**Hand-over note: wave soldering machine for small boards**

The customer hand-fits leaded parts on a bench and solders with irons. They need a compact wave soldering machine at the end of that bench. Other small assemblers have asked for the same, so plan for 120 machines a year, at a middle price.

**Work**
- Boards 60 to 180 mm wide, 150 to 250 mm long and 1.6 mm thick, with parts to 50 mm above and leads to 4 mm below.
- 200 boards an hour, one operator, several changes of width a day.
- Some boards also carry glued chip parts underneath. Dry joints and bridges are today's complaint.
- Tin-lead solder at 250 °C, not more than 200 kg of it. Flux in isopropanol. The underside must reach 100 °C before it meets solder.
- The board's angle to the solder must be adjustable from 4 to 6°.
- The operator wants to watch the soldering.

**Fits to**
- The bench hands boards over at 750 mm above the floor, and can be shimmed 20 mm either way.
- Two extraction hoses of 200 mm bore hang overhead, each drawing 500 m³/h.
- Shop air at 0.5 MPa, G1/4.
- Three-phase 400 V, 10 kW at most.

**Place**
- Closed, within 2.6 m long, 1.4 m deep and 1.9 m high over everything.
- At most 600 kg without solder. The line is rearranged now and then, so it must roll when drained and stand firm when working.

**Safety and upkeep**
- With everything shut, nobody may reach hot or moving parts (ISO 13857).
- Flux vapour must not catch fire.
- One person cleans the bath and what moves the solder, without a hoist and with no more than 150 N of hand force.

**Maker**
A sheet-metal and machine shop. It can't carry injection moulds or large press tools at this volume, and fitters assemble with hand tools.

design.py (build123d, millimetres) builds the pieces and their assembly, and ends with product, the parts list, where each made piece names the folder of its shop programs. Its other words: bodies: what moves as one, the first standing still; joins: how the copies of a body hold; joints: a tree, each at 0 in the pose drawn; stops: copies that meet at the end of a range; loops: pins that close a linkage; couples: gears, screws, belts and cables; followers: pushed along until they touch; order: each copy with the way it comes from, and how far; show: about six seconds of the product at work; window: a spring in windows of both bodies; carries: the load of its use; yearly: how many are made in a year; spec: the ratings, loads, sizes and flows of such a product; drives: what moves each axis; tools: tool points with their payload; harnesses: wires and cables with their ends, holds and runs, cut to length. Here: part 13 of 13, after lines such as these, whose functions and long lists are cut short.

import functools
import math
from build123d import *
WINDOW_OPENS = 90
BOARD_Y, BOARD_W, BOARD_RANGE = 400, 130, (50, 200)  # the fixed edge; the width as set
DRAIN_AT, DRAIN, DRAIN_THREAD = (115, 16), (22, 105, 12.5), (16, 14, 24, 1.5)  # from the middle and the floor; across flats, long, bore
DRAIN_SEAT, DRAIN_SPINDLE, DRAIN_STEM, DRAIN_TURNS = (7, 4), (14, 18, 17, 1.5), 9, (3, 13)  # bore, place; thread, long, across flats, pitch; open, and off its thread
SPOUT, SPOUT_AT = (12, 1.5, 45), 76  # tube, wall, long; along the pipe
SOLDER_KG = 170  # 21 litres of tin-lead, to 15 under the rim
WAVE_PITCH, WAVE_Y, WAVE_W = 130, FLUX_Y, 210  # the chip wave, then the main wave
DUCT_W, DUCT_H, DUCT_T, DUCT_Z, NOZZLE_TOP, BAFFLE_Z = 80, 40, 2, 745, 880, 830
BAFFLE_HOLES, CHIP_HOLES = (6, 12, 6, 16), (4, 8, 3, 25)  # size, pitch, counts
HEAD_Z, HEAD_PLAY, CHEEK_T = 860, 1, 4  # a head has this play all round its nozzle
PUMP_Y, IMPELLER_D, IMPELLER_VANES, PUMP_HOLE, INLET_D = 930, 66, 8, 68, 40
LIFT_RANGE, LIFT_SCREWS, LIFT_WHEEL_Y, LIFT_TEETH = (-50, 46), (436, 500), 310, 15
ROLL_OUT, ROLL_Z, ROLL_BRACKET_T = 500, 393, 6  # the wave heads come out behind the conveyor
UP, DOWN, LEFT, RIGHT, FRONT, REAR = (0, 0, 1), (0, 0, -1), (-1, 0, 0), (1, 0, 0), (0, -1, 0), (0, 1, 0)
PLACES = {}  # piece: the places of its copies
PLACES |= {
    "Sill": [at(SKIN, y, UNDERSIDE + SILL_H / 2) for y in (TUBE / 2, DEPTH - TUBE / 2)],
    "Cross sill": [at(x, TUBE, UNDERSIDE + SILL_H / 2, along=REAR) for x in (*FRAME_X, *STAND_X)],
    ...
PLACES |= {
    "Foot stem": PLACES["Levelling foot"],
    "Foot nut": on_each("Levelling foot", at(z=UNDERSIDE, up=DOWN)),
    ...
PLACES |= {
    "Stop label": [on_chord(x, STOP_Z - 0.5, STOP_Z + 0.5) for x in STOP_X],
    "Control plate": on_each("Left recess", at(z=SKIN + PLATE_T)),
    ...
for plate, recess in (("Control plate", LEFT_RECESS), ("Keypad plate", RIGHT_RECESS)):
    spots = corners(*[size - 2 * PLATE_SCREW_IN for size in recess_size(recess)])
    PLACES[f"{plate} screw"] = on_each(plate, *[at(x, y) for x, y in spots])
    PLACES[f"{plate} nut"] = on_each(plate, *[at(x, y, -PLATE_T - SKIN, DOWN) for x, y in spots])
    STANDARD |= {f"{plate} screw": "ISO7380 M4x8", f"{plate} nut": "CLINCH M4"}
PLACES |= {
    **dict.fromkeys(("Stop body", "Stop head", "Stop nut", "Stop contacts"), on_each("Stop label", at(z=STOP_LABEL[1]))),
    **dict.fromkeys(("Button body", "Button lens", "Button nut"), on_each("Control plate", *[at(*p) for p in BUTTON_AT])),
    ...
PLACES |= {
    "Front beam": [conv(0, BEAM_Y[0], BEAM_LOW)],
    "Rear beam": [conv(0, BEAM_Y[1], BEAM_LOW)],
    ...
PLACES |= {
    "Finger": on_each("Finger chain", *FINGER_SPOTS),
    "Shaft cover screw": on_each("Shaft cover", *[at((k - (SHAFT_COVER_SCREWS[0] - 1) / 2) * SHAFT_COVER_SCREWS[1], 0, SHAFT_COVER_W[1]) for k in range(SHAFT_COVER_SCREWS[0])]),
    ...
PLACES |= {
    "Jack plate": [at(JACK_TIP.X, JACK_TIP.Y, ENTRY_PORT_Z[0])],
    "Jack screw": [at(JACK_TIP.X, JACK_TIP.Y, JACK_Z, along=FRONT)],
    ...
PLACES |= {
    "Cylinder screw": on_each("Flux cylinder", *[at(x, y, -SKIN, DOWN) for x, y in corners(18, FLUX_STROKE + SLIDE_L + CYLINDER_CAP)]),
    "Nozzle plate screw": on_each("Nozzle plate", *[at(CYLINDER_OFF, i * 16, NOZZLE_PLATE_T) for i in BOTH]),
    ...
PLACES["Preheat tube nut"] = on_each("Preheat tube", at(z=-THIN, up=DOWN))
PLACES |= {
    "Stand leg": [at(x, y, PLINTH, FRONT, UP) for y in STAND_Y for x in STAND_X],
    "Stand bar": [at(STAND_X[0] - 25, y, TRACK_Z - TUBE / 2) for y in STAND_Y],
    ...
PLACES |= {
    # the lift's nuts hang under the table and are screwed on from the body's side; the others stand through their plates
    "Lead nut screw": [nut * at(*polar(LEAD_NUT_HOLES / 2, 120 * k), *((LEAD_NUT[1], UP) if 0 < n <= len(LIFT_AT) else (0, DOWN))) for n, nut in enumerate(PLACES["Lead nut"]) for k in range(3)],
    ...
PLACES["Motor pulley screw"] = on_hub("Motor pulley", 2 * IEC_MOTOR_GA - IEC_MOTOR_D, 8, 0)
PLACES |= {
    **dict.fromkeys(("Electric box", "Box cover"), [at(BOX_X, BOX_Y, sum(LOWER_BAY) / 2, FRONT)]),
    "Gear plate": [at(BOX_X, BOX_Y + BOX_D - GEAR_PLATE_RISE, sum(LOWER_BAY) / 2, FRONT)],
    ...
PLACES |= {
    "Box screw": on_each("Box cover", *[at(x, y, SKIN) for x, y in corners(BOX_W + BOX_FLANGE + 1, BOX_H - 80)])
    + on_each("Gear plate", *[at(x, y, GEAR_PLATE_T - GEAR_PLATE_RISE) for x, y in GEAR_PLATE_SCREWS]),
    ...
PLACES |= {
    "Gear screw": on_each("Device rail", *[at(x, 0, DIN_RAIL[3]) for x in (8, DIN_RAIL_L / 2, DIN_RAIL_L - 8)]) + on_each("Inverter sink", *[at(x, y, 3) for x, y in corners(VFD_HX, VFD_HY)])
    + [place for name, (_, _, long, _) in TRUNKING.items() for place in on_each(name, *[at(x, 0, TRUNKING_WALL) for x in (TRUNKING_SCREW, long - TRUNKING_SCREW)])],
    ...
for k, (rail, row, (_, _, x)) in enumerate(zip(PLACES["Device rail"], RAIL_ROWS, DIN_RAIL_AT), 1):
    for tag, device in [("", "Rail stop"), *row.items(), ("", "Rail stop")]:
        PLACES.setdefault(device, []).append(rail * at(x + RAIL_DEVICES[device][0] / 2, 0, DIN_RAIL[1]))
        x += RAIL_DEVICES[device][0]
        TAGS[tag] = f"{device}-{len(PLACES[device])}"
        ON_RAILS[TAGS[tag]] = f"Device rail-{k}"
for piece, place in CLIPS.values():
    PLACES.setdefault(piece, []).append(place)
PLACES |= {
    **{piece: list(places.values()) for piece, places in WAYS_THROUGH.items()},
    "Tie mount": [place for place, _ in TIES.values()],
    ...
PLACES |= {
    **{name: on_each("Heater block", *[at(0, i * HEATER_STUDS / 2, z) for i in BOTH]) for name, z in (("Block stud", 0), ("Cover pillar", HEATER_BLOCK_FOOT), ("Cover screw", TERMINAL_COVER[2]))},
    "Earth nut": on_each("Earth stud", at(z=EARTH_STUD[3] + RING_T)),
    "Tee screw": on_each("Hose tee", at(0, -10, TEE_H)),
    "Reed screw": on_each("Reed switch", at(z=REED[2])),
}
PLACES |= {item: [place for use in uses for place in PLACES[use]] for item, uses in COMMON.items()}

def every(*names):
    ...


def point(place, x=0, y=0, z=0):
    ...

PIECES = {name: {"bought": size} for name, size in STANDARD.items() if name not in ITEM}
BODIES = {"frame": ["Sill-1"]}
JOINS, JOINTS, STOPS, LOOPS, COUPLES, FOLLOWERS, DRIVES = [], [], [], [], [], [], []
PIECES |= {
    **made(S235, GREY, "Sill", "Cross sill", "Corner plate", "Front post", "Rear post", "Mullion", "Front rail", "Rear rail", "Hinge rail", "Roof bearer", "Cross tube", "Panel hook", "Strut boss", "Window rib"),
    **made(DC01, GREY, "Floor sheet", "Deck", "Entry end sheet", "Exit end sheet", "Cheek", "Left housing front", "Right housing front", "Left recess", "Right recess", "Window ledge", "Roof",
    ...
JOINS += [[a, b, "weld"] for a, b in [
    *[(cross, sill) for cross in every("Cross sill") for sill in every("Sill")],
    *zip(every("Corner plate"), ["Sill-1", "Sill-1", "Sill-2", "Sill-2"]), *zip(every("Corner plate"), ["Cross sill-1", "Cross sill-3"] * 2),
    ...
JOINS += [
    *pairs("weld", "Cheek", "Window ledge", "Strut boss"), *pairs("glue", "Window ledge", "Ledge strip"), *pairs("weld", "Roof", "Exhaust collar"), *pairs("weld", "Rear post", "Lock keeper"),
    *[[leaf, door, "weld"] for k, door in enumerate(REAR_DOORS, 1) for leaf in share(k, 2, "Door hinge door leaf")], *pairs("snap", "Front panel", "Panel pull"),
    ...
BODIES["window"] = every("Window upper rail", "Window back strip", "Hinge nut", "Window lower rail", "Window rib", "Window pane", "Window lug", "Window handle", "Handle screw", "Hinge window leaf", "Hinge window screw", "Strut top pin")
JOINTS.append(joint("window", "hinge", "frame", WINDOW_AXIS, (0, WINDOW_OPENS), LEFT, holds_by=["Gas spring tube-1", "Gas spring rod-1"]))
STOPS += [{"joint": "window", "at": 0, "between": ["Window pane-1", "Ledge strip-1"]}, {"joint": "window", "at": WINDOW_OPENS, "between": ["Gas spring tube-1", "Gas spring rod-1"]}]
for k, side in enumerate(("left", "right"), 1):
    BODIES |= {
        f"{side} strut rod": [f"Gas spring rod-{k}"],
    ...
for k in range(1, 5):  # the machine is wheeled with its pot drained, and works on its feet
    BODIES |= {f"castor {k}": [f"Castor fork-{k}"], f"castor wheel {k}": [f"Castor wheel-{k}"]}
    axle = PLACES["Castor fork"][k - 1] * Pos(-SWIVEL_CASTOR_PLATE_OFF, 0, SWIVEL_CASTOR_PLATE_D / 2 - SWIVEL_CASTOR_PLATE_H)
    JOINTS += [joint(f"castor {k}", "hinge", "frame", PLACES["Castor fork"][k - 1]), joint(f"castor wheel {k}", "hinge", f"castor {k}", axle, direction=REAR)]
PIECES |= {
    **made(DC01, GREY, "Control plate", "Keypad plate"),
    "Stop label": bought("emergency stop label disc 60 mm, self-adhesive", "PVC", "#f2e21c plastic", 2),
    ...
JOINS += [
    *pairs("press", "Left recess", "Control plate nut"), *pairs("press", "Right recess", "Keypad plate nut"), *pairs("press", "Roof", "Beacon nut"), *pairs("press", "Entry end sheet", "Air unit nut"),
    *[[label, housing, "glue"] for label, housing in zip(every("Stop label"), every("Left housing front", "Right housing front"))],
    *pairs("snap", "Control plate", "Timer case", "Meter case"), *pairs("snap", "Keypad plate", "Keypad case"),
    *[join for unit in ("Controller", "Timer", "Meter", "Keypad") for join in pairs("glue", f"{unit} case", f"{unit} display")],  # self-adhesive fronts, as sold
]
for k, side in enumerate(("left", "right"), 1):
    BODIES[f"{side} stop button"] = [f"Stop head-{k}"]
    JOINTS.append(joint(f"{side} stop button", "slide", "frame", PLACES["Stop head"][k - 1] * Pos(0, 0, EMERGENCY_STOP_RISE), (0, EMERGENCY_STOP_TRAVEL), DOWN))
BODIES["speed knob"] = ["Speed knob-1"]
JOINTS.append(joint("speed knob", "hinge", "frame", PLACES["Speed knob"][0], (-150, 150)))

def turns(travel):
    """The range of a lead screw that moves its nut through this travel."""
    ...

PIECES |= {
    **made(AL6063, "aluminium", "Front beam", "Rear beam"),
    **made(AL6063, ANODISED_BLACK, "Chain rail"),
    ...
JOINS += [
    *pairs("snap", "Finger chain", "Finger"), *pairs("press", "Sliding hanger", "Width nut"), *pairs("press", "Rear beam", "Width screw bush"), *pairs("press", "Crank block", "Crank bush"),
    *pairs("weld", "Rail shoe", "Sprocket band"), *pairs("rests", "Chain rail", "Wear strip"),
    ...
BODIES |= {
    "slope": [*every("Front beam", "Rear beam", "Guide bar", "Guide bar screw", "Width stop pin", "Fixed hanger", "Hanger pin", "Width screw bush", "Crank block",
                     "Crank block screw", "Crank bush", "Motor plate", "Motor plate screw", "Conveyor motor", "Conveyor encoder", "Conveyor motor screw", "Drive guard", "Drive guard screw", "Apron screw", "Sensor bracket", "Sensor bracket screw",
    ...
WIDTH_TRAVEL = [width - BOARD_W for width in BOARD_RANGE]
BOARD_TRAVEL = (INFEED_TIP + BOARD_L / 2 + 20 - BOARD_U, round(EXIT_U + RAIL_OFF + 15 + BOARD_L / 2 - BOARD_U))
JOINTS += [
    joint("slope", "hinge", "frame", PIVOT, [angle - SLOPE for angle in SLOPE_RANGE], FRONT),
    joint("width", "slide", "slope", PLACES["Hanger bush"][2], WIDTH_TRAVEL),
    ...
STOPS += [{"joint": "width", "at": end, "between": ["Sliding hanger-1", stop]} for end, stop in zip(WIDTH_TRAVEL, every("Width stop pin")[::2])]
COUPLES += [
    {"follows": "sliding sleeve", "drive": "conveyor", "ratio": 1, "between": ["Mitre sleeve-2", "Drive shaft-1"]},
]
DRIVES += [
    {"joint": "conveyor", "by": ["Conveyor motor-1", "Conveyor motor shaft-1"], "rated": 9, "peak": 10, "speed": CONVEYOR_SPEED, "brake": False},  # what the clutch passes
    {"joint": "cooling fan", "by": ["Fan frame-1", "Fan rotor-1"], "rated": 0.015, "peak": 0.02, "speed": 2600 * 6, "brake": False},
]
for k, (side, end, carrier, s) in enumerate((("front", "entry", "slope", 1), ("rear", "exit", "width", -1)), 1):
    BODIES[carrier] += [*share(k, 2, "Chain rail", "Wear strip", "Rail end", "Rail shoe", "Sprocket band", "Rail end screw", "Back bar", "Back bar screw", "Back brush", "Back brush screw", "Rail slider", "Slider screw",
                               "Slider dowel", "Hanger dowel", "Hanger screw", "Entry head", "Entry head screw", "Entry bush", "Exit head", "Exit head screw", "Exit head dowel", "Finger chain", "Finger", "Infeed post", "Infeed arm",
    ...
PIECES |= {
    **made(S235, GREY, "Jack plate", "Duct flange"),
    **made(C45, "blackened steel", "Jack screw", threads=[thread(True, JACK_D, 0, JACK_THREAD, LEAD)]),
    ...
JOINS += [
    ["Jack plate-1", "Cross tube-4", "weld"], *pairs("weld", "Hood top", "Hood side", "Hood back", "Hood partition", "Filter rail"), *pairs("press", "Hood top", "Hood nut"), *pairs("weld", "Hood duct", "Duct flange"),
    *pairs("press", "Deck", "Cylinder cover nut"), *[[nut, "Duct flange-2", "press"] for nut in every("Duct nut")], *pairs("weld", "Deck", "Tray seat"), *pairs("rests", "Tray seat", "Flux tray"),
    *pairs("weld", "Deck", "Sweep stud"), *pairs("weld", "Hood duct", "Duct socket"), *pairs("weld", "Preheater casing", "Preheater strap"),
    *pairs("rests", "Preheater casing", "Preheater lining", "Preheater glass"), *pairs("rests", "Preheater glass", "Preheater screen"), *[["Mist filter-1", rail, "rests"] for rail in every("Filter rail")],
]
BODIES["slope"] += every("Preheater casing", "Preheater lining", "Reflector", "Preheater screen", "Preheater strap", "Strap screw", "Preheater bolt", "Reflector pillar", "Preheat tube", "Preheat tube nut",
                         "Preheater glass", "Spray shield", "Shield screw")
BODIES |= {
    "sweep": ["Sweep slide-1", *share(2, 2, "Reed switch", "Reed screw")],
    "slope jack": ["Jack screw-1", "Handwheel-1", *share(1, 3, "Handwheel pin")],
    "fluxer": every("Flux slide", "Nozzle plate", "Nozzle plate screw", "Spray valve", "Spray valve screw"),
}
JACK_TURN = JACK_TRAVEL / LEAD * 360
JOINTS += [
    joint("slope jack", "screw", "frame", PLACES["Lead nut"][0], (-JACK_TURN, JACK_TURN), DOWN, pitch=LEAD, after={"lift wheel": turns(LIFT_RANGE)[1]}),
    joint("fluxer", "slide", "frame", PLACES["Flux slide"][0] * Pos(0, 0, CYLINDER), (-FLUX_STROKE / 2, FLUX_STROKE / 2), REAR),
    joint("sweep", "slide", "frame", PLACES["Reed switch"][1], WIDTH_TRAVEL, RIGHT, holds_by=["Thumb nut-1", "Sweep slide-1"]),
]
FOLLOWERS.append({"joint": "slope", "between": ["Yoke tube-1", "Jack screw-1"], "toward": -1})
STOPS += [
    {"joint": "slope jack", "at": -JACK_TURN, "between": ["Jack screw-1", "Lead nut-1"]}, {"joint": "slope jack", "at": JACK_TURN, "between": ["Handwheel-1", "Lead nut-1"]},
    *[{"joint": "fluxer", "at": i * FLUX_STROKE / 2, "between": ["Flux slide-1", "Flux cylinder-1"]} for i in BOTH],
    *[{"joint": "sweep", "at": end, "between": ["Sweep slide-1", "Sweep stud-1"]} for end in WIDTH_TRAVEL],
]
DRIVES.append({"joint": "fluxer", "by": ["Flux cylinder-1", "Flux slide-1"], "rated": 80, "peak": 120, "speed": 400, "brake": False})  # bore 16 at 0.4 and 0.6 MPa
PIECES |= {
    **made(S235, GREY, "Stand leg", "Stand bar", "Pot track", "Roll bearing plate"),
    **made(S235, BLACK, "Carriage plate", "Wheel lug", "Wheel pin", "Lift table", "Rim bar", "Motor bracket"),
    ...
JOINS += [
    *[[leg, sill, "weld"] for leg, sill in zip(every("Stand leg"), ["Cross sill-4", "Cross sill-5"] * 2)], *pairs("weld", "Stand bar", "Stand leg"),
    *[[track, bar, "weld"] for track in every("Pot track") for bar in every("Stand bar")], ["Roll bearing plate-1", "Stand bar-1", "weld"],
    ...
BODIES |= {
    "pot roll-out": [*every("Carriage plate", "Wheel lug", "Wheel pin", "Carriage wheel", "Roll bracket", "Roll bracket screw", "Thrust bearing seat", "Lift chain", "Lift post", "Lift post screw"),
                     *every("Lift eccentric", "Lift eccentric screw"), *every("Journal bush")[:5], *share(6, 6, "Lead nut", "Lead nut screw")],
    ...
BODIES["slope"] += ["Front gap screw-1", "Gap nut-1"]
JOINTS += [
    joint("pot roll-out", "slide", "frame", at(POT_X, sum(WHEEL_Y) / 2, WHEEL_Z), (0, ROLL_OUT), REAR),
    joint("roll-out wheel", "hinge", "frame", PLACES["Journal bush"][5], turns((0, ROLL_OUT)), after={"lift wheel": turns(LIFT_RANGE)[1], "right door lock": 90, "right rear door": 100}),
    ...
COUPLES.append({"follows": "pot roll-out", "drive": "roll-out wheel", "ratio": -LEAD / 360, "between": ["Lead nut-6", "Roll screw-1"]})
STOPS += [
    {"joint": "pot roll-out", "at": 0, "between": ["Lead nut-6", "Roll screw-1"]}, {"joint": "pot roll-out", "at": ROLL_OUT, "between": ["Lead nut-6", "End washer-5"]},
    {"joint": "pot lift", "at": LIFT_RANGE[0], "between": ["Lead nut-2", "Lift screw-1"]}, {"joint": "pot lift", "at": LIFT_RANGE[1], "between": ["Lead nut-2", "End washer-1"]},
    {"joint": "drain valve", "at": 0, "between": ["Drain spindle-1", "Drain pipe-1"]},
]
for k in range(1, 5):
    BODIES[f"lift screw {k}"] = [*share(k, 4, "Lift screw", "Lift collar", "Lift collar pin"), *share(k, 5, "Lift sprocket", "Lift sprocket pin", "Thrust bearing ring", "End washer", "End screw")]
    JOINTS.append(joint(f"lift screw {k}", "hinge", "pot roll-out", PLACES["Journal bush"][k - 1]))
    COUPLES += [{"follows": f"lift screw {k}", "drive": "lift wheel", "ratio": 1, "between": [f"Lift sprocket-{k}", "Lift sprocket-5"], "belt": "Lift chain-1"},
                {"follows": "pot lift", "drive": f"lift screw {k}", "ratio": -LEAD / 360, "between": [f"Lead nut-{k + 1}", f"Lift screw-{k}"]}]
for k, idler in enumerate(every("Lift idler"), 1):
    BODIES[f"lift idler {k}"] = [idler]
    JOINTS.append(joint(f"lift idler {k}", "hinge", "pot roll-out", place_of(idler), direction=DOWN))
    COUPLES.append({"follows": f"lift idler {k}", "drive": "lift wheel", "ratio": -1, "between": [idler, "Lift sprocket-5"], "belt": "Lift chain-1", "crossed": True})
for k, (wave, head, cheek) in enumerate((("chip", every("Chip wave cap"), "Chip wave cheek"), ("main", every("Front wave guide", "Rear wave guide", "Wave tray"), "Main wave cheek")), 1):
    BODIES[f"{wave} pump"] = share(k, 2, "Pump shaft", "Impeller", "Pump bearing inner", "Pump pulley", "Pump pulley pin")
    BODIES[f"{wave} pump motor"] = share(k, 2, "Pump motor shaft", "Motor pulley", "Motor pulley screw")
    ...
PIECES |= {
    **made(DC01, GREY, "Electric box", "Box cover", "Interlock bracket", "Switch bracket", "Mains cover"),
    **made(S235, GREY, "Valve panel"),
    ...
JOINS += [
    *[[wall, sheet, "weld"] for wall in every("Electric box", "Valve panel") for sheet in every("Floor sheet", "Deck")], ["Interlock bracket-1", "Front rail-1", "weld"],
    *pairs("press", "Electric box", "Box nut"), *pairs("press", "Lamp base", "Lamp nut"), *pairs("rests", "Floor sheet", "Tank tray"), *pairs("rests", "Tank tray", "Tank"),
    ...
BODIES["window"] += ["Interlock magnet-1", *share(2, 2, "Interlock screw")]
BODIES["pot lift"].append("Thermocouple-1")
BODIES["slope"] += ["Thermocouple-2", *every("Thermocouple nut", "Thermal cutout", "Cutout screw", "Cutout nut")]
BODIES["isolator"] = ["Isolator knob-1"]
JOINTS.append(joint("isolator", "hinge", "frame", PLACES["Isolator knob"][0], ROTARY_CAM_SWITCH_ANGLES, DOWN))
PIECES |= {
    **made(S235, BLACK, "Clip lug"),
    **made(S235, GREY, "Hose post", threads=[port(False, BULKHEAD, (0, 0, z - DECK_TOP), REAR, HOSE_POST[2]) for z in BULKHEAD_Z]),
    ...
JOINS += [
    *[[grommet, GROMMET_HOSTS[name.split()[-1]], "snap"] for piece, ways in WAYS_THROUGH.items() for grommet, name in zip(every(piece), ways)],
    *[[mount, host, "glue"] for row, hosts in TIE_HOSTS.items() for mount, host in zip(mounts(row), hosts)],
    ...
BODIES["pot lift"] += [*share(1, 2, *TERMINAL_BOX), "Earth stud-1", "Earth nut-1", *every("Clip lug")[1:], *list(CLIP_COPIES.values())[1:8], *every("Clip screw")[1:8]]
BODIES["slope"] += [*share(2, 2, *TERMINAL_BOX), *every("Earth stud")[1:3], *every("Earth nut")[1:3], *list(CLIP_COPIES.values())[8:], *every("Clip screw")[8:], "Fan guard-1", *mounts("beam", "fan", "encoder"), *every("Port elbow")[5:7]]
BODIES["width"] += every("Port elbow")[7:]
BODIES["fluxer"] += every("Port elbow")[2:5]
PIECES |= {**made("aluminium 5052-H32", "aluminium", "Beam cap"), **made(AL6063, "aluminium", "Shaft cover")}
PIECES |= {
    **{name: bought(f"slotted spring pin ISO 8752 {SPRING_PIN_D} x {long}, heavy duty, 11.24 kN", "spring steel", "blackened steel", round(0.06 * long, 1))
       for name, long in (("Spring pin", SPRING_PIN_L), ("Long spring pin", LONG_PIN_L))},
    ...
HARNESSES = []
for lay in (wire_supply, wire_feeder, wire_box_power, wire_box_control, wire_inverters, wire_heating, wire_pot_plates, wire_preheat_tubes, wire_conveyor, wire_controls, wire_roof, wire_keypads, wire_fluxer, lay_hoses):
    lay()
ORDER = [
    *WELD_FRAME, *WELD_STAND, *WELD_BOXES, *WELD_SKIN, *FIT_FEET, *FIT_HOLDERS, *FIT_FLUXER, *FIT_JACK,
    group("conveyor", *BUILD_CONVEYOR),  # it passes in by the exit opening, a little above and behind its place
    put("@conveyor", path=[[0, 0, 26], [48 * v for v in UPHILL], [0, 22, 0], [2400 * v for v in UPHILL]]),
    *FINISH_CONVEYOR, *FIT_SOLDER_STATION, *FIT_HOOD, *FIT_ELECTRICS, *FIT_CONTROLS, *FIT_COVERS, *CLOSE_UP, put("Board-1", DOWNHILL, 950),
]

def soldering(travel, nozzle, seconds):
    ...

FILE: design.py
product = {
    "name": "Wave soldering machine",
    "yearly": 120,
    "pieces": PIECES,
    "bodies": BODIES,
    "joins": JOINS,
    "joints": JOINTS,
    "stops": STOPS,
    "loops": LOOPS,
    "couples": COUPLES,
    "followers": FOLLOWERS,
    "drives": DRIVES,
    "tools": [{"on": "Board-1", "at": point(PLACES["Board"][0]), "payload_kg": 2}],
    "carries": [{"on": ["Pot trough-1"], "newtons": 10 * SOLDER_KG}],
    "harnesses": HARNESSES,
    "order": ORDER,
    "show": [
        soldering(60, 1, 0.4), soldering(160, 0, 0.6), soldering(220, 1, 0.4), soldering(BOARD_TRAVEL[1], 1, 3),
        {"move": {"window": WINDOW_OPENS}, "seconds": 0.8},
        {"move": {"width crank": turns(WIDTH_TRAVEL)[0], "sweep": WIDTH_TRAVEL[1], "lift wheel": turns(LIFT_RANGE)[1], "slope jack": JACK_TURN / 2}, "seconds": 1.3},
    ],
    "spec": {
        "size": [2326, 1246, 1725],
        "grams": 500000,
        "volts": 400,
        "watts": 8800,
        "hot": {**dict.fromkeys(every("Floor heater", "Side heater"), 320), **dict.fromkeys(every("Preheat tube"), 500)},
        "mates": [["Air unit body-1", "G1/4", point(PLACES["Air unit body"][0], y=-20), list(FRONT)]],
        "wetted": every("Pot trough", "Pot front", "Pot back", "Duct floor", "Duct wall", "Duct lid", "Baffle", "Duct post", "Duct stay", "Impeller", "Pump shaft", "Chip wave cap", "Chip wave cheek",
                        "Front wave guide", "Rear wave guide", "Wave tray", "Main wave cheek", "Wave head screw", "Weir plate", "Weir screw", "Drain nut", "Drain pipe", "Drain spout", "Drain spindle", "Return chute"),
        "flows": [{"of": "tin-lead solder", "bar": 0.1, "in": point(place, z=DUCT_T / 2), "out": point(place, y=WAVE_Y - PUMP_Y, z=HEAD_Z - DUCT_Z), "bore": BAFFLE_HOLES[0] - 1} for place in PLACES["Duct floor"]]
        + [{"of": "tin-lead solder", "bar": 0.1, "in": point(PLACES["Drain pipe"][0], z=2 - DRAIN_THREAD[1]), "out": point(PLACES["Drain spout"][0], z=SPOUT[2] - 2),
            "open": {"drain valve": 360 * DRAIN_TURNS[0]}, "shut": {"drain valve": 0}, "bore": DRAIN_SEAT[0] - 1}],
        "meets": ["tin-lead solder", "flux in isopropanol"],
        "range_c": [20, 300],
        "rpm": 945,
        "work": [
            {"drive": "width crank", "by": "hand", "out": "width", "travel": BOARD_RANGE[1] - BOARD_RANGE[0], "newtons": 100},
            {"drive": "lift wheel", "by": "arm", "out": "pot lift", "travel": LIFT_RANGE[1] - LIFT_RANGE[0], "newtons": 2500},
            {"drive": "roll-out wheel", "by": "hand", "out": "pot roll-out", "travel": ROLL_OUT, "newtons": 100},
        ],
    },
}
